**Kick-off memo: tracked vineyard sprayer robot**

We spray and cultivate steep vineyards under contract, and we build our own field machines. Tractors don't fit the terraces, and crews with knapsack sprayers breathe what they spray. We need a driverless tracked sprayer robot for our fleet, ten a year. Outside the spraying season the same machine must carry our existing implements.

What it has to do:

- **Access:** with the sprayer on, at most 0.95 m wide, 1.9 m long and 1.6 m high.
- **Mass:** at most 600 kg dry, so that our trailers can carry it.
- **Soil:** average ground pressure at most 25 kPa with a full tank.
- **Slope:** climb, descend and steer on 60 % along the rows with a full tank. Stand still there with everything switched off.
- **Spraying:** at least 4 km/h in rows 2 m apart, treating one row on each side. Foliage is 0.5 to 1.1 m above ground. Apply at least 300 L/ha and carry at least 65 L.
- **Duty:** eight-hour days with no mains at the plots. Stops to refill are acceptable.
- **Implements:** ISO 730 category 1N (span 400 mm, mast 360 mm, lower pins 22 mm, upper pin 19 mm). Lift 200 kg at the lower balls, from 200 to 500 mm above ground. The implements need three pairs of oil connections with ISO 7241-A sockets. Sprayer and implement are never used together; we change over in the yard with a hoist.
- **People:** contact at the front must stop the machine. Emergency stops must be within reach from left, right and rear.
- **Environment:** rain, dust, stones, sun and copper-based sprays.

Build cost should stay near €45,000 each, labour included. At ten a year we can't write off much tooling, and our own fitters must be able to repair the machine. Processes and suppliers are open.

The designer's answer:

**1. What the slope and the rows ask**

I take 515 kg dry, 75 kg of liquid and 15 kg of fuel: 605 kg.

- Climbing 60 %: 605 × 9.81 × 0.514 = 3.05 kN. At the sprocket's 95.5 mm pitch radius that is 146 N·m per track, or about 170 with rolling resistance.
- Steering there: with an assumed friction of 0.6, scrubbing adds about 107 N·m to the outer track, making 277.
- Spraying: 4 km/h × 2 m = 0.8 ha/h, so 300 L/ha needs 4 L/min.

**2. Carry the sprayer, burn petrol, drive with oil**

A trailed sprayer loses. The carrier is about 1.4 m long, and a 0.74 m sprayer frame behind it passes 1.9 m. The sprayer therefore rides on the deck as one module, held by four foot bolts, with the tank strapped down.

Batteries lose on mass. Eight hours at an average 4 kW is 32 kWh, or some 210 kg at 150 Wh/kg. In place of the 51 kg engine, that takes the machine to about 675 kg.

The implements need oil anyway, so oil also drives the tracks. A 27 hp V-twin turns two 8 cm³ piston pumps and a gear pump in line, in a tub between the tracks. The sprayer has its own 4 kW engine. An oil motor would also work, but it would put more hoses and heat on an 8 L oil tank.

**3. Tracks that steer on 60 %**

- **Track:** 180 mm wide with 914 mm on the ground. 5.94 kN / (2 × 0.914 × 0.18 m²) = 18 kPa. A 130 mm track would sit at the limit.
- **Motor:** 200 cm³ at 130 bar gives 350 N·m after losses, against 277. A 160 cm³ motor would give 280 and leave no margin. It drives the sprocket directly, so there is no reducer to buy.
- **Speed:** 27 L/min gives 135 rpm; × 0.6 m per turn = 4.9 km/h.
- **Engine:** both track pumps at 130 bar take 33 of its 53 N·m, before losses.
- **Sprocket:** 15 mm wear steel, bolted to a C45 hub, so teeth can be changed alone.

**4. Idlers that hold when the track reverses**

At 350 N·m the track pulls 3.67 kN, so both runs pull the idler with 7.3 kN. Two die springs hold it with 2 × 168 × 23 = 7.7 kN. At the motor's 480 N·m peak they give 7 mm; that no tooth skips is to be tested. They reach their stops after 14 mm, at 12.4 kN. A screw takes up 24 mm for wear and backs off 45 mm to fit a track.

Each idler runs on two 6204 bearings. At 3.9 kN each, (13.5/3.9)³ gives about 41 million turns, over 5,000 hours.

**5. A tub of folded plate**

Walls and floor are 5 mm S235, so the structure is also the guard. Two 60 × 40 × 4 cross tubes carry the track beams. With the whole machine on one track and a threefold shock, each sees about 0.9 kN·m, or about 105 MPa. The track springs at their stops add about 45: 150 against S235's 235. Weld fatigue has still to be worked out.

**6. Hitch**

A 50 × 20 cylinder lifts on its rod side: 1649 mm² × 15 MPa = 24.7 kN. Lowered is the worst position: 24.7 × 48 / 460 = 2.6 kN at the balls, links included. The balls travel from 150 to about 600 mm. The cylinder's anchor beam and the rock tube are S355. With the sprayer on, the links ride on the right side.

**7. Air up to the top leaves**

A plain ring outlet round the fan would end 998 mm above ground, below the top leaves. The fan instead blows against a flat back wall, and a tower 74 mm deep leads air up to 1386 mm and out sideways. Five nozzles a side stand from 442 to 1265 mm. Ten at 0.6 L/min give 6 L/min.

A V-belt raises 580 rpm to 2290 rpm (280/71). The fan takes about 1.5 kW and the pump 0.75 kW (30 L/min at 15 bar), leaving room for losses in the 4 kW engine. Tower sheet is stainless, against copper spray. Copper salts attack the frame's zinc and the fan's aluminium hub, so both still need a sealing coat. The 75 L tank is polyethylene.

**8. Finding the row, stopping for people**

Two satellite antennas 369 mm apart give position and heading, even at standstill. A lidar slows the robot to 1.5 km/h near an obstacle.

A wire runs 177 mm above ground, about 235 mm ahead of the tracks. Its sprung outriggers yield 110 mm. One spring holds both: 225 N × 65 mm = 14.6 N·m each. Wire, lidar and three stop buttons share one safety chain, which centres the pumps, closes the spring brakes and stops both engines.

**9. Bought parts, hoses and cables**

Engines, pumps, motors, valves, tracks, bearings, nozzles and sensors are bought. Compact pressure hoses (70 mm bend radius at DN 12) pass between the rear cross tube and the cylinder's beam. Hoses and cables keep 25 mm from the exhausts. The sprayer's four cables unplug above the tank.

**10. Making ten a year**

- Plates, tanks, boxes and guards: laser-cut, many of them folded. This needs no tooling; flanges must leave room for the brake.
- Frames and cross members: sawn tube, welded.
- Wheels, axles, hubs and bushes: turned, with bearing seats masked from the coat.
- Hitch bosses: bored in line after welding.
- Fan bell: spun. Blades: printed in PA12, so no mould.
- Spray tank: rotationally moulded, the one large mould, because sheet would put a weld at every edge of the tank.

**11. Assembly and service**

1. Weld, bore and coat the chassis.
2. Fit the hitch, then lower in the engine and pumps as one unit on five rubber mounts.
3. Fit side frames, wheels, tensioners, motors and sprockets; lever on the tracks.
4. Add wire and sensors, oil tank, valves, cooler, control box and deck.
5. Build the sprayer on its frame and bolt it down; then tanks, hoses, links and battery.

For a new belt, the lower guard and side doors come off and the tower drops 25 mm in its slots. A jack screw then tensions it.

**12. Check against the brief**

- Width about 835 of 950 mm, length about 1720 of 1900 mm, height 1400 of 1600 mm: met, with 180 mm of length left for the sprayer's rear edge.
- Dry mass 515 kg: met by estimate, with 85 kg left for grousers, scanner and rear edges; to be weighed.
- Ground pressure 18 of 25 kPa on level ground: met.
- Slope: torque met, 350 against 277 N·m. Grip, tipping and brake holding are to be tested; 60 % needs a friction of 0.6 from the lugs just to hold, and more to steer. At the assumed 0.6 that is missed: the tracks need steel grousers, proved by pull and steering tests on the slope. Even at a friction of 0.8 the outer track slips at 0.8 × 2.54 kN × 95.5 mm = 194 N·m, against about 170 for climbing with rolling resistance, so the machine steers there in wide curves at best; the buyer must say whether that is enough. Descending, up to 3.05 kN × 1.36 m/s = 4.1 kW drives the engine; its maker must confirm that it holds.
- Speed 4.9 km/h: met. At that speed 6 L/min gives about 370 L/ha with every alley driven: met.
- Tank 75 L: met, though it empties in 12.5 minutes at full flow.
- Leaf cover from 0.5 to 1.1 m: nozzles span it; to be tested.
- Eight-hour day: fuel is topped up from cans; to be tested. The oil's heat must first be worked out against the cooler.
- Hitch lift about 255 kg after the links' weight, 150 to 600 mm: met. Span 400 mm, ball bores 22.4 mm and upper pin 19 mm suit category 1N: met. A 360 mm mast stays within 8° of upright with the top link at 880 mm: met.
- Oil connections: five pairs, met.
- Rain, dust, stones, sun and copper spray: to be tested once the frame and the fan's hub have their sealing coat.
- Stop on front contact: from 1.5 km/h to be tested, as is the estimated 55 mm stop; the switch takes up to 50 mm more, which leaves only 5 of the wire's 110. From 4.9 km/h the stop takes at least 55 × 4.9 / 1.5 = 180 mm, and the wire yields only 110: missed until the scanner named below is in.
- Stop buttons on the control box's right wall, the left half of its lid and the tower's back: met with the sprayer on. With an implement, the rear button is gone with the tower. A second boxed button must therefore come with the machine, on a lead that reaches the rear of the longest implement. It hangs on a hook there and plugs into the tower button's cable. The bridging plug that now stands in for it must go, so that without a rear button the safety chain stays open: missed until then.
- Cost: not costed. Direct drive, bought units and untooled sheet serve it; parts, hours and the tank's mould must be priced before release.
- Repair by our own fitters: wheels, motors and sprockets unbolt singly; an engine change is to be tried.

Weak spots I accept, save where a change is named:

- The wire can't absorb a stop from full speed, and nothing senses contact at the rear. The lidar must be a safety-rated outdoor scanner whose stop field outreaches the stop from 4.9 km/h down 60 %; tall grass may trip it. It needs 24 V and more room than the nose's 64 mm shelf gives. Sprayer, implements and the chassis right behind each track need pressure-sensitive rear edges, and a reversing speed whose stop they absorb.
- Belly clearance is only 50 mm under the motors. The buyer must say what stones and ruts it meets; for higher ones, motors and pan must rise.
- A 200 kg implement pulls the nose up, so its slope limit must be found by test. It needs front weights, hung above the front of the tracks to leave the wire room to yield, and sized once machine and implements are weighed; they add ground pressure.
- Full track torque and a tool at 150 bar ask about 55 N·m together, more than the engine's rated 53. The controller must cut the track pumps' stroke before the engine stalls.
- The motor's bearings must take the track's pull, 7.7 kN and at most 12.4, 105 mm outside its mounting face; the supplier must confirm this, and that each brake holds 146 N·m.

The model that follows doesn't have these changes yet, nor the sealing coat, nor the second boxed stop button with its lead. Grousers, scanner, rear edges and sealing coat hold up its release; front weights and that button hold up only implement work.

design.py (build123d, millimetres) builds the pieces and their assembly, and ends with product, the parts list, where each made piece names the folder of its shop programs. Its other words: bodies: what moves as one, the first standing still; joins: how the copies of a body hold; joints: a tree, each at 0 in the pose drawn; stops: copies that meet at the end of a range; loops: pins that close a linkage; couples: gears, screws, belts and cables; followers: pushed along until they touch; springs: their two ends; cables: drawn only; order: each copy with the way it comes from, and how far; show: about six seconds of the product at work; carries: the load of its use; yearly: how many are made in a year; spec: the ratings, loads, sizes and flows of such a product; drives: what moves each axis; tools: tool points with their payload; unit: two parts of one bought reducer or screw. Part 1 of 6:

FILE: design.py
"""Tracked vineyard robot with air-blast sprayer. x runs to the rear; the origin lies on the ground, under the middle of the tracks."""

import math
from collections import defaultdict

from build123d import *


SIDES = (-1, 1)  # left, right

# Rubber tracks 180 x 60 x 41
TRACK_Y, TRACK_WIDTH, TRACK_LINKS = 310, 180, 41
TRACK_THICK, CARCASS, CORD_DEPTH = 30, 17, 9.5
HORN_HEIGHT, HORN_SPAN = 17, (11, 22)
SPROCKET_X, SPROCKET_R, SPROCKET_TIP_R, SPROCKET_TEETH, SPROCKET_T = 450, 86, 103, 10, 15
SPROCKET = (SPROCKET_X, TRACK_THICK + SPROCKET_R)
IDLER_X, IDLER_R, IDLER_RIM, IDLER_WIDTH, IDLER_HUB_D, IDLER_HOLE = -464, 96, 20, 64, 70, 25
IDLER = (IDLER_X, TRACK_THICK + IDLER_R)
ROLLER_R, ROLLER_WIDTH, ROLLER_WAIST_R, ROLLER_GROOVE = 45, 104, 27, 50
ROLLER_FIRST, ROLLER_PITCH, ROLLER_COUNT = -250, 170, 4
ROLLERS = [(ROLLER_FIRST + k * ROLLER_PITCH, TRACK_THICK + ROLLER_R) for k in range(ROLLER_COUNT)]
WHEEL_BEARING, SEAL_WIDTH, WHEEL_SPACER = (20, 47, 14), 7, (30, 9.6)  # 6204-2RS behind a lip seal that runs on a spacer
WHEEL_BORE, AXLE_SHOULDER, AXLE_BORE, AXLE_SHORT = 40, 28, 12.5, 0.4  # a wheel goes into its beam or fork with 0.8 of play, which its bolt draws shut
PRESS, BUSH_PRESS = 0.01, 0.08  # bearings sit k6 and K7; shoulders and spacers, not the fit, hold them along the axis

# Track beams and tensioners
BEAM_X, BEAM_Z, BEAM_HALF, BEAM_T = (-312, 305), (55, 132), 60, 5
SLIDER, SLIDER_WALL, GUIDE_WALL, GUIDE_PLAY, GUIDE_X = (90, 50), 3, 4, 0.6, (-285, -120)  # the play is on each face, and takes the coats and the scatter of tube and bends
TENSION_Z, TENSION_TRAVEL, TAKE_UP = BEAM_Z[1] + GUIDE_PLAY + SLIDER[1] / 2, 45, 24  # back to fit a track; forward as it wears, by 2 % of its length
FORK_HALF, FORK_T, FORK_BACK, FORK_BACK_T = 35, 8, -334, 12
# Two springs hold each idler with 7.7 kN, against the 7.3 kN of a track that reverses at its rated torque; 12.4 kN where they meet their stops.
# Their screws take four turns in the plunger while the springs are still free, at 152
RECOIL_D, RECOIL_BORE, RECOIL_LENGTH, RECOIL_TRAVEL, RECOIL_Y = 40, 20, 129, 14, 21
PLUNGER, PLUNGER_T, SPRING_GUIDE, GUIDE_SPIGOT = (80, 40), 25, (18, 13), (16, 6)
SCREW_X, SCREW_LENGTH, SLIDER_LENGTH = FORK_BACK + RECOIL_LENGTH + PLUNGER_T, 110, GUIDE_X[1] - TENSION_TRAVEL - FORK_BACK  # the tension screw's tip bears on the plunger; its head stands free for a socket
THRUST_X, THRUST_T, SKID_X, SKID_T, SKID_TOP = GUIDE_X[1], 10, 80, 10, 205
WEB_T = 8

# Track drives, measured outward from the chassis wall
MOTOR_D, MOTOR_LENGTH, MOTOR_FLANGE, MOTOR_BOLTS, MOTOR_PLATE_T = 106, 175, (-5, 8), (54, 38), 15  # the flange lies in an arch of the wall, inboard of the track
TAPER_D, TAPER_Z, MOTOR_KEY, MOTOR_KEY_TOP = (35, 30), (58, 108), 8, 20.5  # 1:10 taper
SHAFT_END, NUT_PIN_D, NUT_PIN_Z = 137, 4.5, 131
HUB_Z, HUB_FLANGE_Z, HUB_D, HUB_FLANGE_D = (60, 110), (76, 92.5), 60, 130
SPROCKET_BOLT_R, SPROCKET_BOLTS, CAP_SCREW_R, CAP_SCREWS, CAP_HEIGHT, CAP_WALL = 46, 6, 40, 3, 64, 6

# Chassis
WALL_Y, WALL_T, WALL_BOTTOM, WALL_TOP, WALL_DIP = 210, 5, 72, 280, 205
TUB = WALL_Y - WALL_T
NOSE_X, NOSE_BACK, NOSE_TOP, FLANGE_X, FLANGE_Y = -692, -570, 285, (-235, 573), 158
FLOOR_Z, PAN_Z, PAN_X, MOTOR_PLATE_X = 80, 50, (300, 413, 480, 510), 360  # the pan dips 8 under the motors, with a ramp at each end
PAN_DRAINS, PAN_DRAIN_D = [(446, y) for y in (-165, 0, 165)], 25  # the outer ones empty it on a side slope
FLOOR_TOP, EARTH_STUD = FLOOR_Z + WALL_T, (-275, 100)
CROSS, CROSS_WALL, CROSS_XS, BRACKET_T = (60, 40), 4, (-165, 175), 3
SHELF_DEPTH, BUMPER_Z, COOLER_Z = 64, 178, 280
SHELF_X, COOLER_BOLT_Y, LIDAR_BOLT_Y, CAMERA_Y = NOSE_X + SHELF_DEPTH / 2, 125, 22, 78
DECK_X, DECK_HALF, DECK_T, DECK_BOLT_Y, DECK_BOLT_XS = (-105, 573), 186, 5, 174, (-85, 340)
DECK_TOP = WALL_TOP + DECK_T
EAR_Y, EAR_T, EAR_HOLE_Z, PIVOT_X, STRAP_X = 187, 10, 320, -138, -50
FRAME_BRACKET_T = TUB - EAR_Y - EAR_T
PAD, PAD_XS = (110, 360, 12), (30, 440)
WING_FRONT, WING_Y = -150, 407  # the deck's wing over the right track carries fuel tank, battery and top link
TAIL_T, TAIL_TOP = 10, 107  # closes the pan behind the motors

# Three-point hitch, ISO 730 category 1N: span 400, mast 360, balls from 150 to 600 above the ground
# The sprayer overhangs the tail, so the three links are unpinned and ride on the right side. In work, each lower link is pinned twice into a forked lift arm.
HITCH, HITCH_PIN_D, HITCH_BUSH, HITCH_SEAT = (515, 205), 25, (32, 30), 70
HITCH_TUBE_D, HITCH_TUBE_BORE, BOSS_D, HITCH_HALF = 50, 20, 46, TUB - HITCH_BUSH[1] - 0.5
BUSH_FLANGE, BORING_WAY, PULLER_THREAD = (38, 4), 36, (10, 20)  # the two bosses are bored in line after welding, through the walls
ARM_HOLES, ARM_ANGLE, ARM_Y, ARM_T, ARM_GAP, HITCH_LIFT = (48, 104), -70, 145, 10, 15.8, 66
LINK_T, LINK_PIN_D, LINK_BALL, LINK_CRANK_X = 15, 16, (460, -55), (130, 335)  # measured from the rock shaft, lowered
HITCH_SPAN, BALL_D, BALL_WIDTH, BALL_BORE, HOOK_TAIL = 400, 44, 35, 22.4, 60
LEVER_LENGTH, LEVER_ANGLE, LEVER_T = 55, 66, 8
RAM_Y, RAM_ANCHOR, RAM_EYE, RAM_PIN_D, RAM_D = 75, (205, 222), 20, 16, 60
RAM_FORK = RAM_EYE + 2  # the eyes float on their pins, between cheeks that are welded and coated
RAM_BEAM_X, RAM_BEAM, RAM_BEAM_WALL = 150, 50, 5
TOP_LINK, TOP_LINK_GAP, TOP_PIN_D, TOP_LINK_CLOSED = (112, 345), 45, 19, 680  # run out to 880, the top link keeps a tool's mast within 8 degrees of upright
RACK_X, RACK_T, RACK_ZS = (-665, -605), 2 * ARM_T, (298, 549)  # where the rock shaft would lie for each stowed link
CLIP_D, CLIP_HEIGHT, CLIP_BOLT_X, TOP_LINK_AT, TAP_AT = 34, 30, 22, (-105, 236), (535, 280)  # pipe clips on the wing

# Power pack
PTO = (-335, 0, 212)
MOUNT_HEIGHT, MOUNT_THREAD, MOUNTS = 20, 8, [(x, s * 125) for x in (-155, -25) for s in SIDES]
ENGINE_FOOT, PUMP_FOOT, PEDESTAL_X = FLOOR_TOP + MOUNT_HEIGHT - PTO[2], -62, -20  # a fifth mount carries the pumps
PEDESTAL_TOP = PTO[2] + PUMP_FOOT - MOUNT_HEIGHT
VEE, HEAD_X, HEAD_REACH = 45, -87, 232  # the engine has 10 or more of room all round on its mounts
SILENCER, SILENCER_D, SILENCER_HALF = (100, 200), 128, 190
BELL_HOUSING, BELL_BOLT_R, SAE_A_PILOT, SAE_A_BOLTS = 100, 63.5, 82.55, 106.4
CRANK_D, PUMP_SHAFT_D = 28.6, 22.2
BATTERY, BATTERY_AT, BATTERY_FOOT, BATTERY_TRAY_T = (166, 126, 175), (305, 330), 106, 2
BATTERY_POSTS, BATTERY_POST = [(s * 60, -42) for s in SIDES], (14, 8)

# Side frames, tanks and cooler
TUBE, TUBE_WALL, INSERT_D = 25, 2, 14  # bolts bear on inserts and sleeves that are welded through the tubes
POST_XS, POST_Z, POST_BOLT_Z, POST_Y = (-510, -325), (160, 500), 182, TUB - TUBE / 2
RAIL_X, RAIL_TOP = (-622, -272), POST_Z[1] + TUBE
GUARD_D, GUARD_WALL, GUARD_X, GUARD_Z = 27, 2.5, (-708, -215), 300
OIL_TANK, OIL_TANK_AT = (330, 346, 90, 3), (-437, 0, 520)  # length, width, depth, sheet
OIL_TOP = OIL_TANK_AT[2] + OIL_TANK[2]
OIL_LUG_XS, OIL_FILLER, OIL_PORTS = (-540, -295), (-577, 137), [(-542, 148), (-580, 148)]  # the ports lie at the end away from the exhaust
# On a slope of 60 % hot oil rises to z 768 in the standpipe, and the vent pipe airs the opposite corner
STANDPIPE_TOP, VENT_D, VENT_WALL, VENT_BEND, VENT_RUN, VENT_ANGLE, VENT_OFFSET = 785, 8, 1, 16, 425, -45, 9
DUCT, OIL_DRAIN, SIGHT_GLASS = (32, 20, 2), (-500, 148), (-350, 592)
FUEL_TANK, FUEL_TANK_AT = (300, 500, 138, 2), (22, 262, 540)  # 20 litres, beside the spray tank and away from both exhausts
FUEL_FILLER_X, FUEL_PORT_X, CRADLE_TOP, CRADLE_T, CRADLE_GAP, CRADLE_REACH = 90, -85, 580, 3, 7, 222
LUG, LUG_HOLE, LUG_T = (46, 36, 42), 19.5, 3
NECK_THREAD, NECK_BORE, NECK_HEIGHT, NECK_RELIEF = 42, 34, 32, (12, 17)
PORT_THREAD, PORT_BOSS_D, BOX_FOOT_D = 22, 32, 22
FILTER, WRAP_AT, WRAP_WAY, WRAP_LENGTH = (-507, -230, 628), (-214, -227, 614), (15, 4, -12), 54
COOLER_HALF, COOLER_IN, COOLER_OUT = 165, (-655, 340), (-625, FILTER[2])
FUSE_BOX_SCREWS = [(-662, 585), (-662, 522)]
TRAY_X, TRAY_Z, TRAY_T, VALVE_HALF, VALVE_TOP = (-272, -150), 505, 3, 165, 614
VALVE_BOLTS = [(-212, y) for y in (-120, 120)]
VALVE_RETURN, VALVE_FEED, VALVE_POWER = (-208, 562), (-234, 592), (-236, 538)  # the last is on the right side
COUPLERS, RISER = [(x, y) for y in range(-130, 131, 65) for x in (-232, -194)], 50  # the last pair stands on risers

# Control box and aerials
BOX_X, BOX_HALF, BOX_Z, BOX_T, BOX_END_T, BOX_LIP, LID_T = (-550, -275), 150, (622, 720), 2, 3, 22, 3
GASKET_T, GASKET_SET, GASKET_HOLE = 3, 2, 12.4  # closed-cell foam, squeezed by a third, down to the spacer rings in its holes
BOX_FEET = [(x, s * 105) for x in (-525, -300) for s in SIDES]
LID_SCREWS = [(x, s * 137) for x in (-525, -412, -300) for s in SIDES]
LID_TOP = BOX_Z[1] + GASKET_SET + LID_T
WALL_GLANDS = [(x, 680) for x in (-300, -340, -380, -430)] + [(x, 648) for x in (-360, -320)]
WALL_BUTTON, LID_BUTTON, LID_GLAND, LID_SOCKET = (-500, 680), (-522, -95), (-305, 55), (-308, -105)  # a stop button for each side
BOARD, BOARD_AT, BOARD_HOLE_INSET, STANDOFF = (160, 100, 1.6), (-420, -74), 5, 8
BOARD_PLUGS = {"pumps": (-51, 38), "valves": (-19, 38), "nose": (5, 38), "sprayer": (30, 38), "stop": (58, 38), "supply": (66, -8), "sensors": (30, -41), "CAN": (-52, -41),
               "watchdog": (-6, -41), "bank": (-72, 19)}
MODULES = {"Navigation computer": ((-480, 25), (110, 90, 45), [(40, -26), (40, 0), (40, 26), (-10, -30)]), "Ethernet switch": ((-385, 15), (55, 70, 28), [(-12, -22), (-12, 0), (-12, 22), (12, 0), (12, 22)]),
           "Safety relay": ((-315, 15), (45, 80, 70), [(-10, -26), (-10, 0), (-10, 26), (10, -26), (10, 0), (10, 26)]),
           "Converter": ((-440, 105), (90, 45, 25), [(x, y) for y in (-10, 10) for x in (-30, 0, 30)])}  # place, size and sockets
SOCKET = (14, 16, 10)  # all sockets face the lid
STATION, STATION_Z, STATION_SCREWS, STATION_GLAND, TOWER_GLAND = (72, 72, 56), 1300, [(0, -24), (0, 24)], 22, 32  # the rear stop button, on the air tower
HOOD_LENGTH, HOOD_HALF, HOOD_SLOPE, HOOD_TOP = 118, 100, 20, 702
DRUM_X, DRUM_D, DRUM_WALL, DRUM_WAY_Z, GROMMET_D = -410, 127, 3, 52, 20
BAR_Z, BAR_T, BAR_X, BAR_WIDTH = 799, 8, (-712, -294), 50
DISH_XS, DISH_POST, POST_D, POST_THREAD = (-683, -314), 65, 20, 20
DISH_THREAD, DISH_PITCH, DISH_STUD, DISH_RELIEF, DISH_RELIEF_D = 15.875, 2.309, 18, 5, 12  # 5/8-11 UNC
RADIO_X, RADIO_SCREW_PITCH = -605, 60

# Safety wire, drawn to 100 N. The switch trips at 130 N, when the front span is pushed in by 50, or on slack, when a tip is pushed back by 25.
# One spring holds both outriggers out with 14.6 N m, against the wire's 8.7 as it trips. A tip folds at 50 N, and gives 110 in all.
# The lidar slows the robot to 1.5 km/h near an obstacle; from there it stops in 55.
OUTRIGGER_T, OUTRIGGER_WIDTH, OUTRIGGER_X, SHEAVE, SHEAVE_D, SHEAVE_T = 12, 16, -710, (-815, 393), 26, 12
SHEAVE_R, SHEAVE_GROOVE, NECK_WIDTH, HEEL_X = 10, 6, 21, (-634, -622)
PIVOT, PIVOT_D, PIVOT_BUSH, PIVOT_FLANGE, PIVOT_COLLAR = (-645, 182), 16, (20, 19), (32, 5), 4
PIVOT_PLAY, PIVOT_END_PLAY, OUTRIGGER_Z = 0.2, 0.3, BUMPER_Z + PIVOT_FLANGE[1]  # the turned bush sets the play, whatever the plate's thickness
FOLD_SPRING, SPRING_POST, SPRING_POST_Y = (22, 3.2), (8, 16), 150  # diameter and wire; its posts hang under the outriggers
ANCHOR, ROPE_Y, ROPE_D, SWITCH_CABLE_WAY = (244, 165), 406, 4, (135, 160)

# Sprayer frame
FRAME_X, FRAME_HALF, FRAME_TUBE, FRAME_BOTTOM = (-150, 590), 150, (30, 50), DECK_TOP + PAD[2]
FRAME_TOP, FRAME_Y = FRAME_BOTTOM + FRAME_TUBE[1], FRAME_HALF - FRAME_TUBE[0] / 2
FOOT_XS, FOOT_T, BED_T, FRAME_CROSS_XS = (150, 542), 4, 4, (-90, 60, 575)
UPRIGHT_X, UPRIGHT_Y, UPRIGHT_TOP = FRAME_X[1] + TUBE / 2, FRAME_HALF - TUBE / 2, 790
BULKHEAD_Z, KING_POST_TOP, STAY_BOLT_ZS = 655, 895, (814, 842)
STANDOFFS = [(s * UPRIGHT_Y, z) for z in (635, 765) for s in SIDES] + [(0, 878)]
BRACE, BRACE_BOLT_Y, JACK_X, JACK_Z, JACK_T = (4, 20), 130, 675, 917, 10

# Spray tank, 75 litres
TANK_BOTTOM, TANK_TOP, TANK_HALF, TANK_WALL, TANK_EDGE = 387, 903, 250, 5, 22
TANK_SIDE = [(-100, TANK_BOTTOM, 30), (111, TANK_BOTTOM, 30), (187, 696, 20), (362, 762, 30), (362, TANK_TOP, 30), (-115, TANK_TOP, 30)]
TICKS = [(-11, 489), (-6, 592), (-1, 675), (3, 745), (5, 795), (8, 845)]
TANK_LID_X, TANK_MOUTH, LID_RING = 130, 170, (214, 5)
LID_THREAD, LID_PITCH, LID_DEPTH, LID_RING_HOLES = 150, 6, 18, (6, 97)
STRAINER, STRAINER_SCREWS = (-28, -120), [(22, -140), (22, -100)]
TANK_PORTS, TANK_PORT_D, TANK_BOSS, TANK_INSERT = [(305, -40), (20, 140)], 32, (50, 8, 38), (9, 16)
SUMP_X, SUMP_HALF, SUMP_BOTTOM, SUMP_EDGE, DRAIN_Z, DRAIN_BORE = (-30, 40), 50, 345, 8, 366, 16
DRAIN_X, DRAIN_D, LID_LEDGE = sum(SUMP_X) / 2, 19, (136, 22)
BEARER_X, BEARER_HALF, BEARER_BOLT_X, BEARER_PLAY, DRAIN_WAY, RIVET_NUT = (-80, 90), 185, -45, 1.5, 36, (11, 13)
BAND, BAND_WALL, BAND_XS, BAND_Z, BAND_Y = 20, 1.5, (-126, 373), 817, 263
REGULATOR, REGULATOR_BOLTS = (482, -45, 908), [(455, 823), (490, 827)]
RELIEF_Y, RELIEF_RISE = 205, 80  # where the safety valve's hose enters the tank's rear slope

# Spray hoses, outside and bore. Each end is clipped on a barbed tail; the pressure hose, which 25 bar push off with 330 N, has two clips.
HOSES = {"lift": (25, 19), "suction": (28, 22), "pressure": (22, 13), "boom": (18, 10), "return": (22, 16), "drain": (25, 19)}
TAIL, BARB, CLIP_BAND, CLIP_PITCH = 32, 0.5, (2, 11), 15

# Sprayer drive
MOTOR_PTO, PUMP_RISE, SMALL_CRANK_D, REDUCTION = (365, 0, 401), 44, 19.05, 6.2
PUMP_Z = MOTOR_PTO[2] + PUMP_RISE
ENGINE_FEET = [(x, s * 70) for x in (-103, -22) for s in SIDES]
PUMP_FEET = [(x, s * 30) for x in (142, 180) for s in SIDES]
REDUCER_BOLT_R = 46
RELAY_AT = (124, 100)  # on the pump bed
BELT_X, PUMP_PULLEY_D, FAN_PULLEY_D, BELT_DEPTH = 662, 286, 77, 10  # SPA grooves, datum diameters 280 and 71
PUMP_PULLEY_HUB, FAN_PULLEY_HUB, BELT_SLACK, BELT_TAKE_UP = 26, 34, 25, 14
GUARD_R, GUARD_LEG, BELT_GUARD_X, THIN = 163, 110, (634, 690), 1.5
COVER_X, COVER_TOP, GUARD_GAP = 626, 850, 3  # the gap lets the tower slide in its slots
SHAFT_GUARD_D, SHAFT_GUARD_LENGTH = 42, 34  # ends 3 short of the pump
GUARD_BOLTS, GUARD_DROP = [(s * 130, PUMP_Z) for s in SIDES], 170  # the guard comes off downward, between the booms' feet
STRIP_X, STRIP_Y, DOOR_LAP, DOOR_Z = 680, GUARD_R + 1, 5, (PUMP_Z + GUARD_LEG - 10, COVER_TOP + 6)  # a door comes off with each side shield
SHIELD_X, SHIELD_Y, SHIELD_Z, SHIELD_BOLT_X = (630, 684), 200, 640, 660

FAN_Z, BACK_X, BACK_T, OUTLET, RING_T, TOWER_TOP = 727, 715, 3, 74, 2, 1400
RING_X = BACK_X + BACK_T + OUTLET
THROAT_R, RIM_R, BELL_DEPTH, RIM_SCREW_Z, RIM_SCREWS = 220, 271, 94, 84, 6
WIRE_PITCH, SPOKE_D, OUTLET_GUARD_BOLT_R = 11, 5, 233  # the guards leave gaps of 8
FAN_BEARING, HOUSING_X, HOUSING_D, HOUSING_BOLT_R = (25, 52, 15), (690, 790), 66, 44  # 6205-2RS
HOUSING_BORE, HOUSING_FLANGE = 44, (110, 14)
FAN_SHAFT_D, FAN_SEAT_D, FAN_SHAFT_X, PULLEY_SPACER_D = 31, 24, (643, 841), 32
FAN_KEY, KEYWAY_DEPTH, HUB_KEYWAY = (8, 7, 32), 4, FAN_SEAT_D / 2 + 3.3  # DIN 6885
IMPELLER_X, IMPELLER_HUB_R, IMPELLER_WIDTH, IMPELLER_BOSS_D, BLADES, BLADE_PIN_R, BLADE_ROOT_T = 823, 70, 40, 60, 8, 54, 16
CLAMP_T = 8
SPACER_D, SPACER_THREAD = 12, 16
SPACERS = [(s * y, z) for y, z in ((172, 420), (199, 608), (234, 752), (88, 1005), (88, 1380)) for s in SIDES]
DEFLECTOR_Z, DEFLECTOR_HALF, DEFLECTOR_WING = 414, 185, (110, -72)
BOOM_X, BOOM_D, BOOM_BEND, BOOM_HOLE = 697, 16, 80, 5
BOOM, BOOM_LEAN = [(180, 328), (190, 405), (216, 580), (216, 770), (118, 1010), (118, 1325)], 27  # its foot leans forward
NOZZLE_ZS, CLIP_Z, TIE_X = (442, 640, 897, 1066, 1265), 1036, 470
SADDLE_STUD, SADDLE_NUT, NOZZLE_SEAL = 14, 5, 1.5  # behind the back wall


# Modelling helpers: some return numbers, points, places or sketches, the others add a feature to the open BuildPart.

X, Y, Z = Vector(1, 0, 0), Vector(0, 1, 0), Vector(0, 0, 1)
AXES = {"x": X, "y": Y, "z": Z}
CUT, KEEP = Mode.SUBTRACT, Mode.INTERSECT
CLEARANCE = {3: 3.4, 4: 4.5, 6: 6.6, 8: 9, 10: 11, 12: 13.5, 16: 17.5}
PITCH = {4: 0.7, 6: 1, 8: 1.25, 10: 1.5, 12: 1.75, 16: 2}
HEXAGON = {6: (10, 4, 5.2), 8: (13, 5.3, 6.8), 10: (16, 6.4, 8.4), 12: (18, 7.5, 10.8), 16: (24, 10, 14.8)}  # across flats, head, nut
THROUGH = (-1500, 1500)


def about(half, middle=0):
    return middle - half, middle + half


def polar(r, degrees, centre=(0, 0)):
    return centre[0] + r * math.cos(math.radians(degrees)), centre[1] + r * math.sin(math.radians(degrees))


def ring_of(count, r, start=0, centre=(0, 0)):
    return [polar(r, start + k * 360 / count, centre) for k in range(count)]


def rectangle(us, vs, r=0):
    return [(us[0], vs[0], r), (us[1], vs[0], r), (us[1], vs[1], r), (us[0], vs[1], r)]


def symmetric(half):
    """The corners on one side, then their mirror images."""
    return [*half, *[(-u, *rest) for u, *rest in reversed(half)]]


def at(point, way=Z, across_way=None):
    """The place whose z points along way."""
    return Plane(origin=point, x_dir=across_way or (Y if abs(Vector(way).X) > 0.5 else X), z_dir=way).location


def across(axis, level=0):
    """The sketch plane square to an axis; its coordinates are the other two, in the order x, y, z."""
    return {"x": Plane.YZ.offset(level), "y": Plane.XZ.offset(-level), "z": Plane.XY.offset(level)}[axis]


def outline(plane, corners):
    """A polygon; a third number rounds that corner."""
    with BuildSketch(plane) as sketch:
        Polygon(*[tuple(corner[:2]) for corner in corners], align=None)
        for u, v, *radius in corners:
            if any(radius):
                fillet(sketch.vertices().sort_by_distance((u, v, 0))[0], radius[0])
    return sketch.sketch


def loop(plane, a, ra, b, rb):
    """The outline round two circles."""
    a, b = Vector(a), Vector(b)
    way = (b - a).normalized()
    up, down = (way.rotate(Axis.Z, s * math.degrees(math.acos((ra - rb) / (b - a).length))) for s in SIDES)
    with BuildSketch(plane) as sketch:
        with BuildLine():
            Line(a + up * ra, b + up * rb)
            ThreePointArc(b + up * rb, b + way * rb, b + down * rb)
            Line(b + down * rb, a + down * ra)
            ThreePointArc(a + down * ra, a - way * ra, a + up * ra)
        make_face()
    return sketch.sketch


def folded(line, t, r=None):
    """The section of sheet t thick that lies left of a line, bent to the inner radius r."""
    points, near, far = [Vector(*p[:2]) for p in line], [], []
    ways = [(b - a).normalized() for a, b in zip(points, points[1:])]
    for corner, p, before, after in zip(line, points, ways[:1] + ways, ways + ways[-1:]):
        inner, turn = (*corner[2:], r or t)[0], before.cross(after).Z
        q = p + Z.cross(before + after) * t / (1 + before.dot(after))
        radii = (0, 0) if abs(turn) < 1e-9 else (inner + t, inner) if turn > 0 else (inner, inner + t)
        near.append((p.X, p.Y, radii[0]))
        far.append((q.X, q.Y, radii[1]))
    return near + far[::-1]


def prism(axis, corners, span, mode=Mode.ADD):
    extrude(outline(across(axis, span[0]), corners), span[1] - span[0], dir=AXES[axis], mode=mode)


def link(axis, a, ra, b, rb, span, mode=Mode.ADD):
    extrude(loop(across(axis, span[0]), a, ra, b, rb), span[1] - span[0], dir=AXES[axis], mode=mode)


def rounds(axis, d, centres, span, mode=Mode.ADD):
    with BuildSketch(across(axis, span[0])) as sketch:
        with Locations(*[tuple(centre) for centre in centres]):
            Circle(d / 2)
    extrude(sketch.sketch, span[1] - span[0], dir=AXES[axis], mode=mode)


def disc(axis, d, span, mode=Mode.ADD):
    rounds(axis, d, [(0, 0)], span, mode)


def holes(axis, d, centres=((0, 0),), span=THROUGH):
    rounds(axis, d, centres, span, CUT)


def hexagon(axis, flats, span, centre=(0, 0), mode=Mode.ADD):
    prism(axis, ring_of(6, flats / math.sqrt(3), 0, centre), span, mode)


def block(xs, ys, zs, r=0, mode=Mode.ADD):
    """A box between limits, with all edges rounded to r."""
    with BuildPart(mode=Mode.PRIVATE) as box:
        prism("z", rectangle(sorted(xs), sorted(ys)), sorted(zs))
        if r:
            fillet(box.edges(), r)
    add(box.part, mode=mode)


def rod(d, start, end, mode=Mode.ADD):
    way = Vector(end) - Vector(start)
    with Locations(Plane(origin=start, z_dir=way).location):
        Cylinder(d / 2, way.length, align=(Align.CENTER, Align.CENTER, Align.MIN), mode=mode)


def ball(d, centre):
    with Locations(tuple(centre)):
        Sphere(d / 2)


def turned(profile, mode=Mode.ADD):
    """A profile of (radius, z) turned about z."""
    revolve(outline(Plane.XZ, profile), Axis.Z, mode=mode)


def sleeve(d, bore, span, edge=0.5, inner_edge=None):
    """A round or a ring along z, with chamfered ends."""
    r, inner, lead, (a, b) = d / 2, bore / 2, inner_edge or edge, span
    inside = [(inner + lead, b), (inner, b - lead), (inner, a + lead), (inner + lead, a)] if bore else [(0, b), (0, a)]
    turned([(r - edge, a), (r, a + edge), (r, b - edge), (r - edge, b), *inside])


def hose_tail(kind, place):
    """A tail with three barbs for one of the spray hoses, along the place's z."""
    r = HOSES[kind][1] / 2
    with BuildPart(mode=Mode.PRIVATE) as tail:
        turned([(0, 0), (r, 0), *[(r + rise, k * TAIL / 4) for k in (1, 2, 3) for rise in (0, BARB)], (r - BARB, TAIL), (0, TAIL)])
    add(place * tail.part)


def spot(place, *point):
    return (place * Pos(*point)).position


def box_tube(axis, width, height, wall, span):
    prism(axis, rectangle(about(width / 2), about(height / 2), 1.5 * wall), span)
    prism(axis, rectangle(about(width / 2 - wall), about(height / 2 - wall), 0.5 * wall), span, CUT)


# Standard parts


def make_bolt(d, length):
    flats, head, _ = HEXAGON[d]
    with BuildPart() as part:
        hexagon("z", flats, (0, head))
        turned([(0, 0), (flats * 0.6, 0), (flats * 0.6, head - flats * 0.1), (flats / 2, head), (0, head)], KEEP)
        turned([(0, 0), (d / 2, 0), (d / 2, 0.6 - length), (d / 2 - 0.6, -length), (0, -length)])
    return part.part


def make_screw(d, length, head_d, head):
    """A round-headed socket screw."""
    with BuildPart() as part:
        turned([(0, head), (head_d / 2 - head / 3, head), (head_d / 2, head * 2 / 3), (head_d / 2, 0), (d / 2, 0), (d / 2, 0.5 - length), (d / 2 - 0.5, -length), (0, -length)])
        hexagon("z", 0.7 * d, (0.45 * head, head), mode=CUT)
    return part.part


def make_countersunk_screw(d, length):
    with BuildPart() as part:
        turned([(0, 0), (1.12 * d, 0), (d / 2, -0.62 * d), (d / 2, -length), (0, -length)])
        hexagon("z", 0.62 * d, (-0.4 * d, 0), mode=CUT)
    return part.part


def make_nut(d, flats=None, height=None):
    with BuildPart() as part:
        hexagon("z", flats or HEXAGON[d][0], (0, height or HEXAGON[d][2]))
        holes("z", d)
    return part.part


def make_lock_nut(d):
    flats, _, height = HEXAGON[d]
    with BuildPart() as part:
        hexagon("z", flats, (0, height))
        turned([(0, height), (0.47 * flats, height), (0.4 * flats, height + 0.3 * d), (0, height + 0.3 * d)])
        holes("z", d)
    return part.part


def make_ring(d, bore, width):
    """A washer, seal, bush or bearing ring."""
    with BuildPart() as part:
        disc("z", d, (0, width))
        holes("z", bore)
    return part.part


def make_seal():
    """A lip seal, hollow toward the bearing."""
    r, outer = WHEEL_SPACER[0] / 2, WHEEL_BEARING[1] / 2
    with BuildPart() as part:
        turned([(outer, 0), (outer, SEAL_WIDTH), (r + 1, SEAL_WIDTH), (r, 3), (r, 2), (r + 2.5, 2), (r + 2.5, 5), (outer - 2.5, 5), (outer - 2.5, 0)])
    return part.part


def make_clinch_nut():
    """Closed at its end, so that no water passes the screw."""
    with BuildPart() as part:
        disc("z", 11, (0, 9))
        disc("z", 8.75, (-0.9, 0))
        holes("z", 6, span=(-0.9, 7.5))
    return part.part


def make_key():
    width, height, length = FAN_KEY
    with BuildPart() as part:
        link("y", (0, (width - length) / 2), width / 2, (0, (length - width) / 2), width / 2, (0, height))
    return part.part


# Undercarriage


def track_places(phase):
    """A place on the track's inner face for each link, with y pointing out of the loop."""
    tilt = 2 * math.degrees(math.atan2(IDLER_R - SPROCKET_R, SPROCKET_X - IDLER_X))
    run = SPROCKET_X - IDLER_X
    rear, front = math.radians(180 - tilt) * (SPROCKET_R + CORD_DEPTH), math.radians(180 + tilt) * (IDLER_R + CORD_DEPTH)
    places = []
    for k in range(TRACK_LINKS):
        s = (k + phase) * (rear + front + 2 * run) / TRACK_LINKS
        if s < rear + run:
            centre, r, angle, past = SPROCKET, SPROCKET_R, -90 + (180 - tilt) * min(s / rear, 1), max(s - rear, 0)
        else:
            s -= rear + run
            centre, r, angle, past = IDLER, IDLER_R, 90 - tilt + (180 + tilt) * min(s / front, 1), max(s - front, 0)
        places.append(Location(polar(past, angle + 90, polar(r, angle, centre)), angle - 90))
    return places


def make_track():
    def each_link(corners, phase, span, mode=Mode.ADD):
        with BuildSketch(across("y", span[0])) as sketch:
            with Locations(*track_places(phase)):
                Polygon(*corners, align=None)
        extrude(sketch.sketch, span[1] - span[0], dir=Y, mode=mode)

    half, lug = TRACK_WIDTH / 2, symmetric([(20, CARCASS - 3), (9, TRACK_THICK)])
    with BuildPart() as part:
        link("y", SPROCKET, SPROCKET_R + CARCASS, IDLER, IDLER_R + CARCASS, about(half))
        link("y", SPROCKET, SPROCKET_R, IDLER, IDLER_R, about(half), CUT)
        each_link(lug, 0.5, (-half, -16))  # staggered tread lugs
        each_link(lug, 0, (16, half))
        for side in SIDES:  # guide horns of the steel inserts
            each_link(symmetric([(6, -HORN_HEIGHT), (13, 2)]), 0.5, sorted(side * y for y in HORN_SPAN))
        each_link(symmetric([(14, -3), (17, CARCASS + 1)]), 0, about(HORN_SPAN[0] - 1), CUT)  # sprocket windows
    return part.part


def make_beam():
    with BuildPart() as part:
        prism("x", folded(symmetric([(BEAM_HALF, BEAM_Z[0]), (BEAM_HALF, BEAM_Z[1])]), BEAM_T), BEAM_X)
        holes("y", CLEARANCE[12], ROLLERS)
    return part.part


def make_beam_web():
    """Carries a cross tube's moment to the beam's outer wall."""
    with BuildPart() as part:
        prism("x", symmetric([(BEAM_HALF - BEAM_T, BEAM_Z[0] + 7), (BEAM_HALF - BEAM_T, BEAM_Z[1] - BEAM_T, BEAM_T + 1)]), about(WEB_T / 2))
    return part.part


def bearing_bore(width):
    """The bore of a wheel, with a seat for a bearing and a seal at each end."""
    half, seat = width / 2, (WHEEL_BEARING[1] - PRESS) / 2
    floor = half - SEAL_WIDTH - WHEEL_BEARING[2]
    end = [(WHEEL_BORE / 2, floor), (seat, floor), (seat, half - 1), (seat + 1, half), (0, half)]
    turned([*[(r, -z) for r, z in reversed(end)], *end], CUT)


def make_roller():
    with BuildPart() as part:
        sleeve(2 * ROLLER_R, 0, about(ROLLER_WIDTH / 2), 2)
        turned(rectangle((ROLLER_WAIST_R, ROLLER_R), about(ROLLER_GROOVE / 2)), CUT)  # room for the horns
        bearing_bore(ROLLER_WIDTH)
    return part.part


def make_idler():
    with BuildPart() as part:
        sleeve(2 * IDLER_R, 0, about(IDLER_RIM / 2), 2)
        sleeve(IDLER_HUB_D, 0, about(IDLER_WIDTH / 2), 1)
        bearing_bore(IDLER_WIDTH)
        holes("z", IDLER_HOLE, ring_of(6, 64))
    return part.part


def axle(wheel_width):
    """A little shorter than the stack on it, so that its bolt clamps spacers and inner rings against the shoulder."""
    with BuildPart() as part:
        sleeve(WHEEL_BEARING[0] + PRESS, AXLE_BORE, about(wheel_width / 2 - SEAL_WIDTH + WHEEL_SPACER[1] - AXLE_SHORT / 2))
        sleeve(AXLE_SHOULDER, 16, about(wheel_width / 2 - SEAL_WIDTH - WHEEL_BEARING[2]))
    return part.part


def make_roller_axle():
    return axle(ROLLER_WIDTH)


def make_idler_axle():
    return axle(IDLER_WIDTH)


def make_wheel_spacer():
    """Its faces of 280 mm2 take the bolt's 38 kN at 136 MPa; the chamfer leads the seal on, and clears the bearing's outer ring."""
    with BuildPart() as part:
        sleeve(WHEEL_SPACER[0], WHEEL_BEARING[0] + 0.1, (0, WHEEL_SPACER[1]), 1, 0.3)
    return part.part


def make_fork_cheek():
    back, (low, high) = FORK_BACK - FORK_BACK_T, about(SLIDER[1] / 2, TENSION_Z)
    with BuildPart() as part:
        prism("y", [(back, low), (back, high), (-442, high, 6), (IDLER_X - 30, 128, 20), (IDLER_X - 18, 96, 15), (-400, 96, 15), (-368, low, 10)], about(FORK_T / 2))
        holes("y", CLEARANCE[12], [IDLER])
    return part.part


RECOIL_AXES, GUIDE_SEAT = [(s * RECOIL_Y, 0) for s in SIDES], GUIDE_SPIGOT[1] + 1.5


def make_fork_back():
    with BuildPart() as part:
        prism("x", rectangle(about(SLIDER[0] / 2), about(SLIDER[1] / 2)), (-FORK_BACK_T, 0))
        holes("x", CLEARANCE[12], RECOIL_AXES)
    return part.part


def make_slider():
    with BuildPart() as part:
        box_tube("x", *SLIDER, SLIDER_WALL, (0, SLIDER_LENGTH))
    return part.part


def make_guide_tube():
    """A channel that the beam's top closes."""
    half, top = SLIDER[0] / 2 + GUIDE_PLAY, SLIDER[1] / 2 + GUIDE_PLAY
    with BuildPart() as part:
        prism("x", folded(symmetric([(-half, -top), (-half, top)]), GUIDE_WALL), GUIDE_X)
    return part.part


def make_plunger():
    with BuildPart() as part:
        block((0, PLUNGER_T), about(PLUNGER[0] / 2), about(PLUNGER[1] / 2))
        holes("x", 12, RECOIL_AXES)
        holes("x", GUIDE_SPIGOT[0], RECOIL_AXES, (0, GUIDE_SEAT))
        with Locations(*on_end(RECOIL_AXES, GUIDE_SEAT)):
            Cone(GUIDE_SPIGOT[0] / 2, 0, 0.3 * GUIDE_SPIGOT[0], align=(Align.CENTER, Align.CENTER, Align.MIN), mode=CUT)  # the drill's point
    return part.part


def make_spring_guide():
    """Pressed into the plunger, it keeps its spring straight, and ends the recoil before the spring is overloaded."""
    with BuildPart() as part:
        disc("z", SPRING_GUIDE[0], (RECOIL_TRAVEL, RECOIL_LENGTH))
        sleeve(GUIDE_SPIGOT[0] + 0.06, 0, (RECOIL_TRAVEL, RECOIL_LENGTH + GUIDE_SPIGOT[1]))
        holes("z", SPRING_GUIDE[1])
    return part.part


def make_thrust_plate():
    """Closes the guide tube, but for a notch that lets water out."""
    foot, half, top = BEAM_Z[1] - TENSION_Z, *[size / 2 + GUIDE_PLAY + GUIDE_WALL for size in SLIDER]
    with BuildPart() as part:
        prism("x", symmetric([(8, foot + 4, 2), (8, foot), (half, foot), (half, top, 2 * GUIDE_WALL)]), (0, THRUST_T))
        holes("x", CLEARANCE[16])
    return part.part


def make_track_skid():
    """Its top runs between the horns and bridges two of the track's inserts."""
    with BuildPart() as part:
        prism("y", symmetric([(20, BEAM_Z[1]), (14, SKID_TOP - 17, 3), (60, SKID_TOP - 13, 2), (42, SKID_TOP, 20)]), about(SKID_T / 2))
    return part.part


MOTOR_PORTS = (-102, -142)
MOTOR_HOLES, MOTOR_EDGE = [(a * MOTOR_BOLTS[0], b * MOTOR_BOLTS[1]) for a in SIDES for b in SIDES], 12
SPROCKET_HOLES = ring_of(SPROCKET_BOLTS, SPROCKET_BOLT_R)
CAP_HOLES = ring_of(CAP_SCREWS, CAP_SCREW_R, 30)


def make_track_motor():
    with BuildPart() as part:
        r = MOTOR_D / 2
        turned([(0, -MOTOR_LENGTH), (r - 8, -MOTOR_LENGTH), (r - 3, 6 - MOTOR_LENGTH), (r - 3, -120), (r, -120), (r, -85), (r - 5, -80), (r - 5, -55), (r, -50), (r, MOTOR_FLANGE[0] + 2),
                (46, MOTOR_FLANGE[1]), (44, 44), (38, 48), (0, 48)])  # end cover, gear set, brake, bearing nose
        prism("z", rectangle(*[about(half + MOTOR_EDGE) for half in MOTOR_BOLTS], MOTOR_EDGE), MOTOR_FLANGE)
        rounds("z", 12, ring_of(7, 36), (-MOTOR_LENGTH - 5, -MOTOR_LENGTH))
        rounds("z", 12, [(0, s * 12) for s in SIDES], (-MOTOR_LENGTH - 8, -MOTOR_LENGTH))  # the speed sensor's sockets
        holes("z", CLEARANCE[12], MOTOR_HOLES)
        holes("z", TAPER_D[0] + 0.1, span=(0, 48))
        holes("x", 21, [(0, z) for z in MOTOR_PORTS], (-r, 12 - r))
    return part.part


def make_motor_shaft():
    with BuildPart() as part:
        turned([(0, 0.5), (TAPER_D[0] / 2, 0.5), *[(d / 2, z) for d, z in zip(TAPER_D, TAPER_Z)], (10, TAPER_Z[1]), (10, SHAFT_END), (0, SHAFT_END)])
        holes("x", NUT_PIN_D, [(0, NUT_PIN_Z)])
        block((0, MOTOR_KEY_TOP - 0.3), about(MOTOR_KEY / 2), (TAPER_Z[0] + 6, TAPER_Z[1] - 4))
    return part.part


def make_castle_nut():
    with BuildPart() as part:
        disc("z", 44, (0, 3))
        hexagon("z", 30, (3, 16))
        disc("z", 28, (16, 22))
        holes("z", 20)
        for slot in ring_of(3, 20):
            rod(NUT_PIN_D, (*slot, NUT_PIN_Z - HUB_Z[1]), (-slot[0], -slot[1], NUT_PIN_Z - HUB_Z[1]), CUT)
    return part.part


def make_sprocket_hub():
    with BuildPart() as part:
        sleeve(HUB_D, 0, HUB_Z, 1)
        sleeve(HUB_FLANGE_D, 0, HUB_FLANGE_Z, 1)
        slope = (TAPER_D[1] - TAPER_D[0]) / (TAPER_Z[1] - TAPER_Z[0])
        turned([(0, HUB_Z[0]), *[((TAPER_D[0] + slope * (z - TAPER_Z[0])) / 2, z) for z in HUB_Z], (0, HUB_Z[1])], CUT)
        block((0, MOTOR_KEY_TOP), about(MOTOR_KEY / 2), HUB_Z, mode=CUT)
        holes("z", 10, SPROCKET_HOLES)
        holes("z", 6, CAP_HOLES)
    return part.part


def make_sprocket():
    with BuildPart() as part:
        with BuildSketch():
            Circle(SPROCKET_R)
            with PolarLocations(0, SPROCKET_TEETH, start_angle=90):
                add(outline(Plane.XY, [(SPROCKET_R - 4, -13), (SPROCKET_TIP_R, -6, 4), (SPROCKET_TIP_R, 6, 4), (SPROCKET_R - 4, 13)]))
        extrude(amount=SPROCKET_T)
        holes("z", HUB_D + 0.4)
        holes("z", CLEARANCE[10], SPROCKET_HOLES)
        holes("z", CLEARANCE[6], CAP_HOLES)
    return part.part


def make_hub_cap():
    r, top = HUB_FLANGE_D / 2, CAP_HEIGHT
    with BuildPart() as part:
        turned([(58, 0), (r, 0), (r, top - 14), (r - 2, top - 12), (57, top - 12), (57, top - 5), (56, top - 4), (51, top - 4), (51, top - 1), (50, top),
                (0, top), (0, top - CAP_WALL), (47, top - CAP_WALL), (47, top - 20), (58, top - 20)])
        holes("z", CLEARANCE[6], CAP_HOLES)
    return part.part


# Chassis: its plates are drawn about the chassis datum

FLANGE_HOLE_XS = DECK_BOLT_XS + FOOT_XS
MOUNT_HOLES, WALL_MOTOR_HOLES = [(PTO[0] + x, y) for x, y in MOUNTS], [(SPROCKET[0] + u, SPROCKET[1] + v) for u, v in MOTOR_HOLES]
BATTERY_HOLES = [(BATTERY_AT[0] + s * BATTERY_FOOT, BATTERY_AT[1]) for s in SIDES]
CLIPS = [(TOP_LINK_AT[0] + TOP_LINK_CLOSED / 2 + s * 190, TOP_LINK_AT[1]) for s in SIDES] + [TAP_AT]
CLIP_HOLES = [(x + CLIP_BOLT_X, y) for x, y in CLIPS]


def make_right_wall():
    front, rear = FLANGE_X
    with BuildPart() as part:
        prism("x", folded([(WALL_Y, WALL_DIP), (WALL_Y, WALL_TOP), (FLANGE_Y, WALL_TOP)], WALL_T), FLANGE_X)
        prism("y", [(NOSE_X, NOSE_TOP, 4), (NOSE_X, 92, 85), (-560, WALL_BOTTOM, 60), (536, WALL_BOTTOM, 6), (546, 196, 12), (586, 234, 4),
                    (rear, 254), (front, 254), (front, WALL_DIP, 15), (NOSE_BACK, WALL_DIP, 15), (NOSE_BACK, NOSE_TOP, 4)], (TUB, WALL_Y))
        link("y", (-602, 185), 14, (-602, 256), 14, THROUGH, CUT)  # lashing slot
        for x in CROSS_XS:
            prism("y", rectangle(about(CROSS[0] / 2 + 0.3, x), (FLOOR_TOP, FLOOR_TOP + CROSS[1] + 0.4), 5), THROUGH, CUT)
        holes("y", 8, [(-672, 230)])
        prism("y", rectangle(about(MOTOR_BOLTS[0] + MOTOR_EDGE + 1, SPROCKET[0]), (0, SPROCKET[1] + MOTOR_D / 2 + 1), MOTOR_EDGE), THROUGH, CUT)  # arch for the motor's flange
        holes("y", BORING_WAY, [HITCH])
        holes("y", GROMMET_D, [SWITCH_CABLE_WAY])
        holes("y", CLEARANCE[8], [(x, POST_BOLT_Z) for x in POST_XS])
        holes("z", CLEARANCE[8], [(x, DECK_BOLT_Y) for x in FLANGE_HOLE_XS])
    return part.part


def make_left_wall():
    return mirror(make_right_wall(), Plane.XZ)


def make_motor_plate():
    """Carries the motor and the hitch boss."""
    with BuildPart() as part:
        prism("y", [(MOTOR_PLATE_X, 64), (PAN_X[1], PAN_Z), (504, PAN_Z, 20), (530, 76, 15), (541, 176, 20), (551, 202, 10), (551, 242, 8), (MOTOR_PLATE_X, 242, 20)], about(MOTOR_PLATE_T / 2))
        holes("y", MOTOR_D + 0.6, [SPROCKET])
        holes("y", 12, WALL_MOTOR_HOLES)
        holes("y", BOSS_D + 0.4, [HITCH])
    return part.part


def make_tail_bar():
    with BuildPart() as part:
        prism("x", rectangle(about(TUB - MOTOR_PLATE_T), (FLOOR_TOP, TAIL_TOP)), (0, TAIL_T))
    return part.part


def make_pump_pedestal():
    with BuildPart() as part:
        prism("x", folded(symmetric([(32, FLOOR_TOP), (32, PEDESTAL_TOP)]), WALL_T), about(25))
        holes("z", CLEARANCE[8])
    return part.part

def make_floor():
    slope = (FLOOR_Z - PAN_Z) / (PAN_X[1] - PAN_X[0])
    top = FLOOR_Z - slope * (MOTOR_PLATE_X - PAN_X[0]) + WALL_T * math.hypot(1, slope)
    with BuildPart() as part:
        prism("y", folded([(-655, FLOOR_Z + 70), (-585, FLOOR_Z), *zip(PAN_X, (FLOOR_Z, PAN_Z, PAN_Z, FLOOR_TOP))], WALL_T), about(TUB))
        notch = [(MOTOR_PLATE_X + slope * (z - top), z) for z in (0, WALL_TOP)] + [(THROUGH[1], WALL_TOP), (THROUGH[1], 0)]
        for side in SIDES:  # room for the motor plates, cut square to the ramp
            prism("y", notch, sorted((side * (TUB - MOTOR_PLATE_T), side * WALL_Y)), CUT)
        holes("z", CLEARANCE[8], MOUNT_HOLES + [EARTH_STUD])
        holes("z", 30, [(-420, 0), (PEDESTAL_X, 0), (270, 0)])  # drains; the middle one lets a socket in
        holes("z", PAN_DRAIN_D, PAN_DRAINS)
    return part.part


def make_cross_tube():
    with BuildPart() as part:
        box_tube("y", *CROSS, CROSS_WALL, about(TRACK_Y - BEAM_HALF))
    return part.part


def make_nose_shelf():
    with BuildPart() as part:
        prism("z", rectangle(about(SHELF_DEPTH / 2), about(TUB)), (-WALL_T, 0))
        holes("z", CLEARANCE[8], [(x, s * y) for x, y in ((0, COOLER_BOLT_Y), (PIVOT[0] - SHELF_X, PIVOT[1])) for s in SIDES])
        holes("z", CLEARANCE[6], [(0, y) for y in (-LIDAR_BOLT_Y, LIDAR_BOLT_Y, CAMERA_Y)])
    return part.part


def make_ear():
    with BuildPart() as part:
        prism("y", symmetric([(20, WALL_TOP - EAR_HOLE_Z), (16, 16, 10)]), about(EAR_T / 2))
        holes("y", 10)
    return part.part


def make_deck():
    (front, rear), ear = DECK_X, EAR_Y + EAR_T + 3
    with BuildPart() as part:
        prism("z", [(front, -DECK_HALF, 8), (rear, -DECK_HALF, 8), (rear, WING_Y, 8), (WING_FRONT, WING_Y, 8), (WING_FRONT, WALL_Y + 5, 4), (front, WALL_Y + 5, 8)], (0, DECK_T))
        prism("z", rectangle(about(23, STRAP_X), (DECK_HALF - 2, ear), 2), THROUGH, CUT)  # for the strap's ear
        prism("z", rectangle((TOP_LINK[0] - 22, RAM_BEAM_X + 4), about(TOP_LINK_GAP / 2 + LEVER_T + 4), 5), THROUGH, CUT)  # for the top link's lugs
        holes("z", CLEARANCE[8], [(x, s * DECK_BOLT_Y) for x in FLANGE_HOLE_XS for s in SIDES] + BATTERY_HOLES + CLIP_HOLES)
    return part.part


def make_deck_pad():
    with BuildPart() as part:
        prism("z", rectangle(about(PAD[0] / 2), about(PAD[1] / 2), 4), (0, PAD[2]))
    return part.part


# Hitch

LEVER_TIP, LINK_HOLES = polar(LEVER_LENGTH, LEVER_ANGLE, HITCH), [polar(r, ARM_ANGLE) for r in ARM_HOLES]
LINK_CRANK = (HITCH_SPAN + BALL_WIDTH) / 2 - ARM_Y
RACK_AXIS_X = (sum(RACK_X) - LINK_HOLES[0][0] - LINK_HOLES[1][0]) / 2
RACK_HOLES = [(RACK_AXIS_X + u, z + s * v) for s, z in zip(SIDES, RACK_ZS) for u, v in LINK_HOLES]  # the left link hangs upside down
RAM_LENGTH = math.dist(RAM_ANCHOR, LEVER_TIP)
RAM_STROKE = RAM_LENGTH - math.dist(RAM_ANCHOR, polar(LEVER_LENGTH, LEVER_ANGLE + HITCH_LIFT, HITCH))
RAM_WAY = Vector(LEVER_TIP[0] - RAM_ANCHOR[0], 0, LEVER_TIP[1] - RAM_ANCHOR[1]).normalized()
HITCH_LOCK_Y = HITCH_HALF - HITCH_SEAT + 10


def make_hitch_boss():
    with BuildPart() as part:
        sleeve(BOSS_D, HITCH_BUSH[0] - BUSH_PRESS, (BUSH_FLANGE[1], HITCH_BUSH[1]), 1)
    return part.part


def make_hitch_bush():
    with BuildPart() as part:
        disc("z", HITCH_BUSH[0], (0, HITCH_BUSH[1]))
        disc("z", BUSH_FLANGE[0], (0, BUSH_FLANGE[1]))
        holes("z", HITCH_PIN_D)
    return part.part


def make_hitch_pin():
    with BuildPart() as part:
        sleeve(HITCH_PIN_D - 0.1, 0, (HITCH_HALF - HITCH_SEAT + 1, WALL_Y), 1)
        holes("x", CLEARANCE[8], [(0, HITCH_LOCK_Y)])
        holes("z", PULLER_THREAD[0], span=(WALL_Y - PULLER_THREAD[1], WALL_Y))  # for a puller
    return part.part


def make_rock_tube():
    with BuildPart() as part:
        sleeve(HITCH_TUBE_D, HITCH_TUBE_BORE, about(HITCH_HALF))
        for side in SIDES:
            seat, end = HITCH_PIN_D / 2, side * HITCH_HALF
            turned([(0, end), (seat + 1, end), (seat, end - side), (seat, end - side * HITCH_SEAT), (0, end - side * HITCH_SEAT)], CUT)
        holes("x", CLEARANCE[8], [(0, s * HITCH_LOCK_Y) for s in SIDES])
    return part.part


def make_lift_arm():
    """One cheek of a fork."""
    with BuildPart() as part:
        link("y", (0, 0), 37, (ARM_HOLES[1], 0), 22, about(ARM_T / 2))
        holes("y", HITCH_TUBE_D + 0.4)
        holes("y", LINK_PIN_D + 0.3, [(r, 0) for r in ARM_HOLES])
    return part.part


def make_right_lower_link():
    """Drawn about the rock shaft, lowered; it is cranked outward behind the track."""
    (upper, lower), (start, stop), end, half = LINK_HOLES, LINK_CRANK_X, LINK_BALL[0] - HOOK_TAIL, LINK_T / 2
    top, bottom = LINK_BALL[1] + 27, LINK_BALL[1] - 30
    with BuildPart() as part:
        prism("z", folded([(-40, -half), (start, -half), (stop, LINK_CRANK - half), (end, LINK_CRANK - half)], LINK_T), about(150))
        prism("y", [(upper[0] - 26, top, 14), (lower[0] - 14, lower[1] - 21, 20), (lower[0] + 14, lower[1] - 21, 20), (start - 25, bottom, 40), (end, bottom), (end, top)], THROUGH, KEEP)
        holes("y", LINK_PIN_D + 0.3, LINK_HOLES)
    return part.part


def make_left_lower_link():
    return mirror(make_right_lower_link(), Plane.XZ)


def make_link_hook():
    """Takes a tool's ball from below; a sprung latch shuts over it."""
    r = BALL_D / 2
    with BuildPart() as part:
        prism("y", [(-HOOK_TAIL, -32), (-24, -42, 30), (44, -42, 42), (46, 34, 6), (r + 6, 34, 4), (r, 10), (0, 0), (-4, r + 1), (-4, r + 8, 3), (-30, 54, 8), (-HOOK_TAIL, 50, 8)], about(15))
        Sphere(r + 0.1, mode=CUT)
        holes("y", BALL_D - 10)
    return part.part


def make_link_ball():
    with BuildPart() as part:
        Sphere(BALL_D / 2)
        block(THROUGH, about(BALL_WIDTH / 2), THROUGH, mode=KEEP)
        holes("y", BALL_BORE)  # ISO 730 category 1 lower pin
    return part.part


def make_link_rack():
    with BuildPart() as part:
        prism("y", rectangle(RACK_X, (GUARD_Z + GUARD_D / 2, RAIL_TOP), 5), (0, RACK_T))
        holes("y", LINK_PIN_D + 0.3, RACK_HOLES)
    return part.part


def make_top_link():
    """A turnbuckle with a ball eye at each end, run fully in."""
    with BuildPart() as part:
        disc("x", CLIP_D, (90, TOP_LINK_CLOSED - 90))
        disc("x", 24, (18, TOP_LINK_CLOSED - 18))
        hexagon("x", 36, (76, 90))
        rounds("y", 48, [(0, 0), (TOP_LINK_CLOSED, 0)], about(13))
        rounds("y", 28, [(0, 0), (TOP_LINK_CLOSED, 0)], about(TOP_LINK_GAP / 2 - 0.5))
        holes("y", TOP_PIN_D + 0.3, [(0, 0), (TOP_LINK_CLOSED, 0)])  # ISO 730 category 1 top pin
    return part.part


def make_pipe_clip():
    with BuildPart() as part:
        block(about(10), about(CLIP_D / 2 + 3), (0, CLIP_HEIGHT + 8))
        block((0, CLIP_BOLT_X + 10), about(12), (0, 4))
        holes("x", CLIP_D, [(0, CLIP_HEIGHT)])
        block(about(10), about(CLIP_D / 2 - 0.5), (CLIP_HEIGHT, CLIP_HEIGHT + 8), mode=CUT)
        holes("z", CLEARANCE[8], [(CLIP_BOLT_X, 0)])
    return part.part


LINCH_D, LINCH_PLAY = 6, 0.2


def make_headed_pin(d, grip):
    with BuildPart() as part:
        r, end = d / 2, -grip - 16
        turned([(0, 6), (r + 3, 6), (r + 4, 5), (r + 4, 0), (r, 0), (r, end + 3), (r - 2, end), (0, end)])
        holes("x", LINCH_D + 0.2, [(0, -grip - LINCH_D / 2 - LINCH_PLAY)])
    return part.part


def make_linch_pin():
    with BuildPart() as part:
        disc("x", LINCH_D, (-14, 14))
        block((11, 20), about(4), (-4.5, 3), 1)
    return part.part


def make_linch_ring():
    """Snapped down round the pin's end."""
    with BuildPart() as part:
        with Locations((0, 0, -6)):
            Torus(16, 1.5)
    return part.part


def make_lift_lever():
    with BuildPart() as part:
        link("y", (0, 0), 35, (LEVER_LENGTH, 0), 16, about(LEVER_T / 2))
        holes("y", HITCH_TUBE_D + 0.4)
        holes("y", RAM_PIN_D + 0.3, [(LEVER_LENGTH, 0)])
    return part.part


def make_ram_beam():
    with BuildPart() as part:
        box_tube("y", RAM_BEAM, RAM_BEAM, RAM_BEAM_WALL, about(TUB))
    return part.part


def make_ram_lug():
    back = RAM_BEAM_X + RAM_BEAM / 2 - RAM_ANCHOR[0]
    with BuildPart() as part:
        prism("y", [(back, -19), (19, -19, 15), (19, 19, 15), (back, 19)], about(LEVER_T / 2))
        holes("y", RAM_PIN_D + 0.3)
    return part.part


def make_top_link_lug():
    """Rises from the ram beam through the deck."""
    (x, z), (front, rear), foot = TOP_LINK, about(RAM_BEAM / 2, RAM_BEAM_X), RAM_ANCHOR[1] + RAM_BEAM / 2
    with BuildPart() as part:
        prism("y", [(front, foot), (rear, foot), (x + 19, z - 45, 20), (x + 19, z + 19, 15), (x - 19, z + 19, 15), (x - 19, z - 35, 20), (front - 3, foot + 20, 15)], about(LEVER_T / 2))
        holes("y", TOP_PIN_D + 0.3, [TOP_LINK])
    return part.part


def make_ram_barrel():
    with BuildPart() as part:
        rounds("y", 32, [(0, 0)], about(RAM_EYE / 2))
        block(about(12), about(RAM_EYE / 2), (0, 24))
        sleeve(RAM_D, 0, (24, 160), 2)
        block(about(15), (20, 52), (45, 140), 2)  # load-holding valve
        holes("y", RAM_PIN_D + 0.1)
        holes("z", 20.1, span=(30, 160))
    return part.part
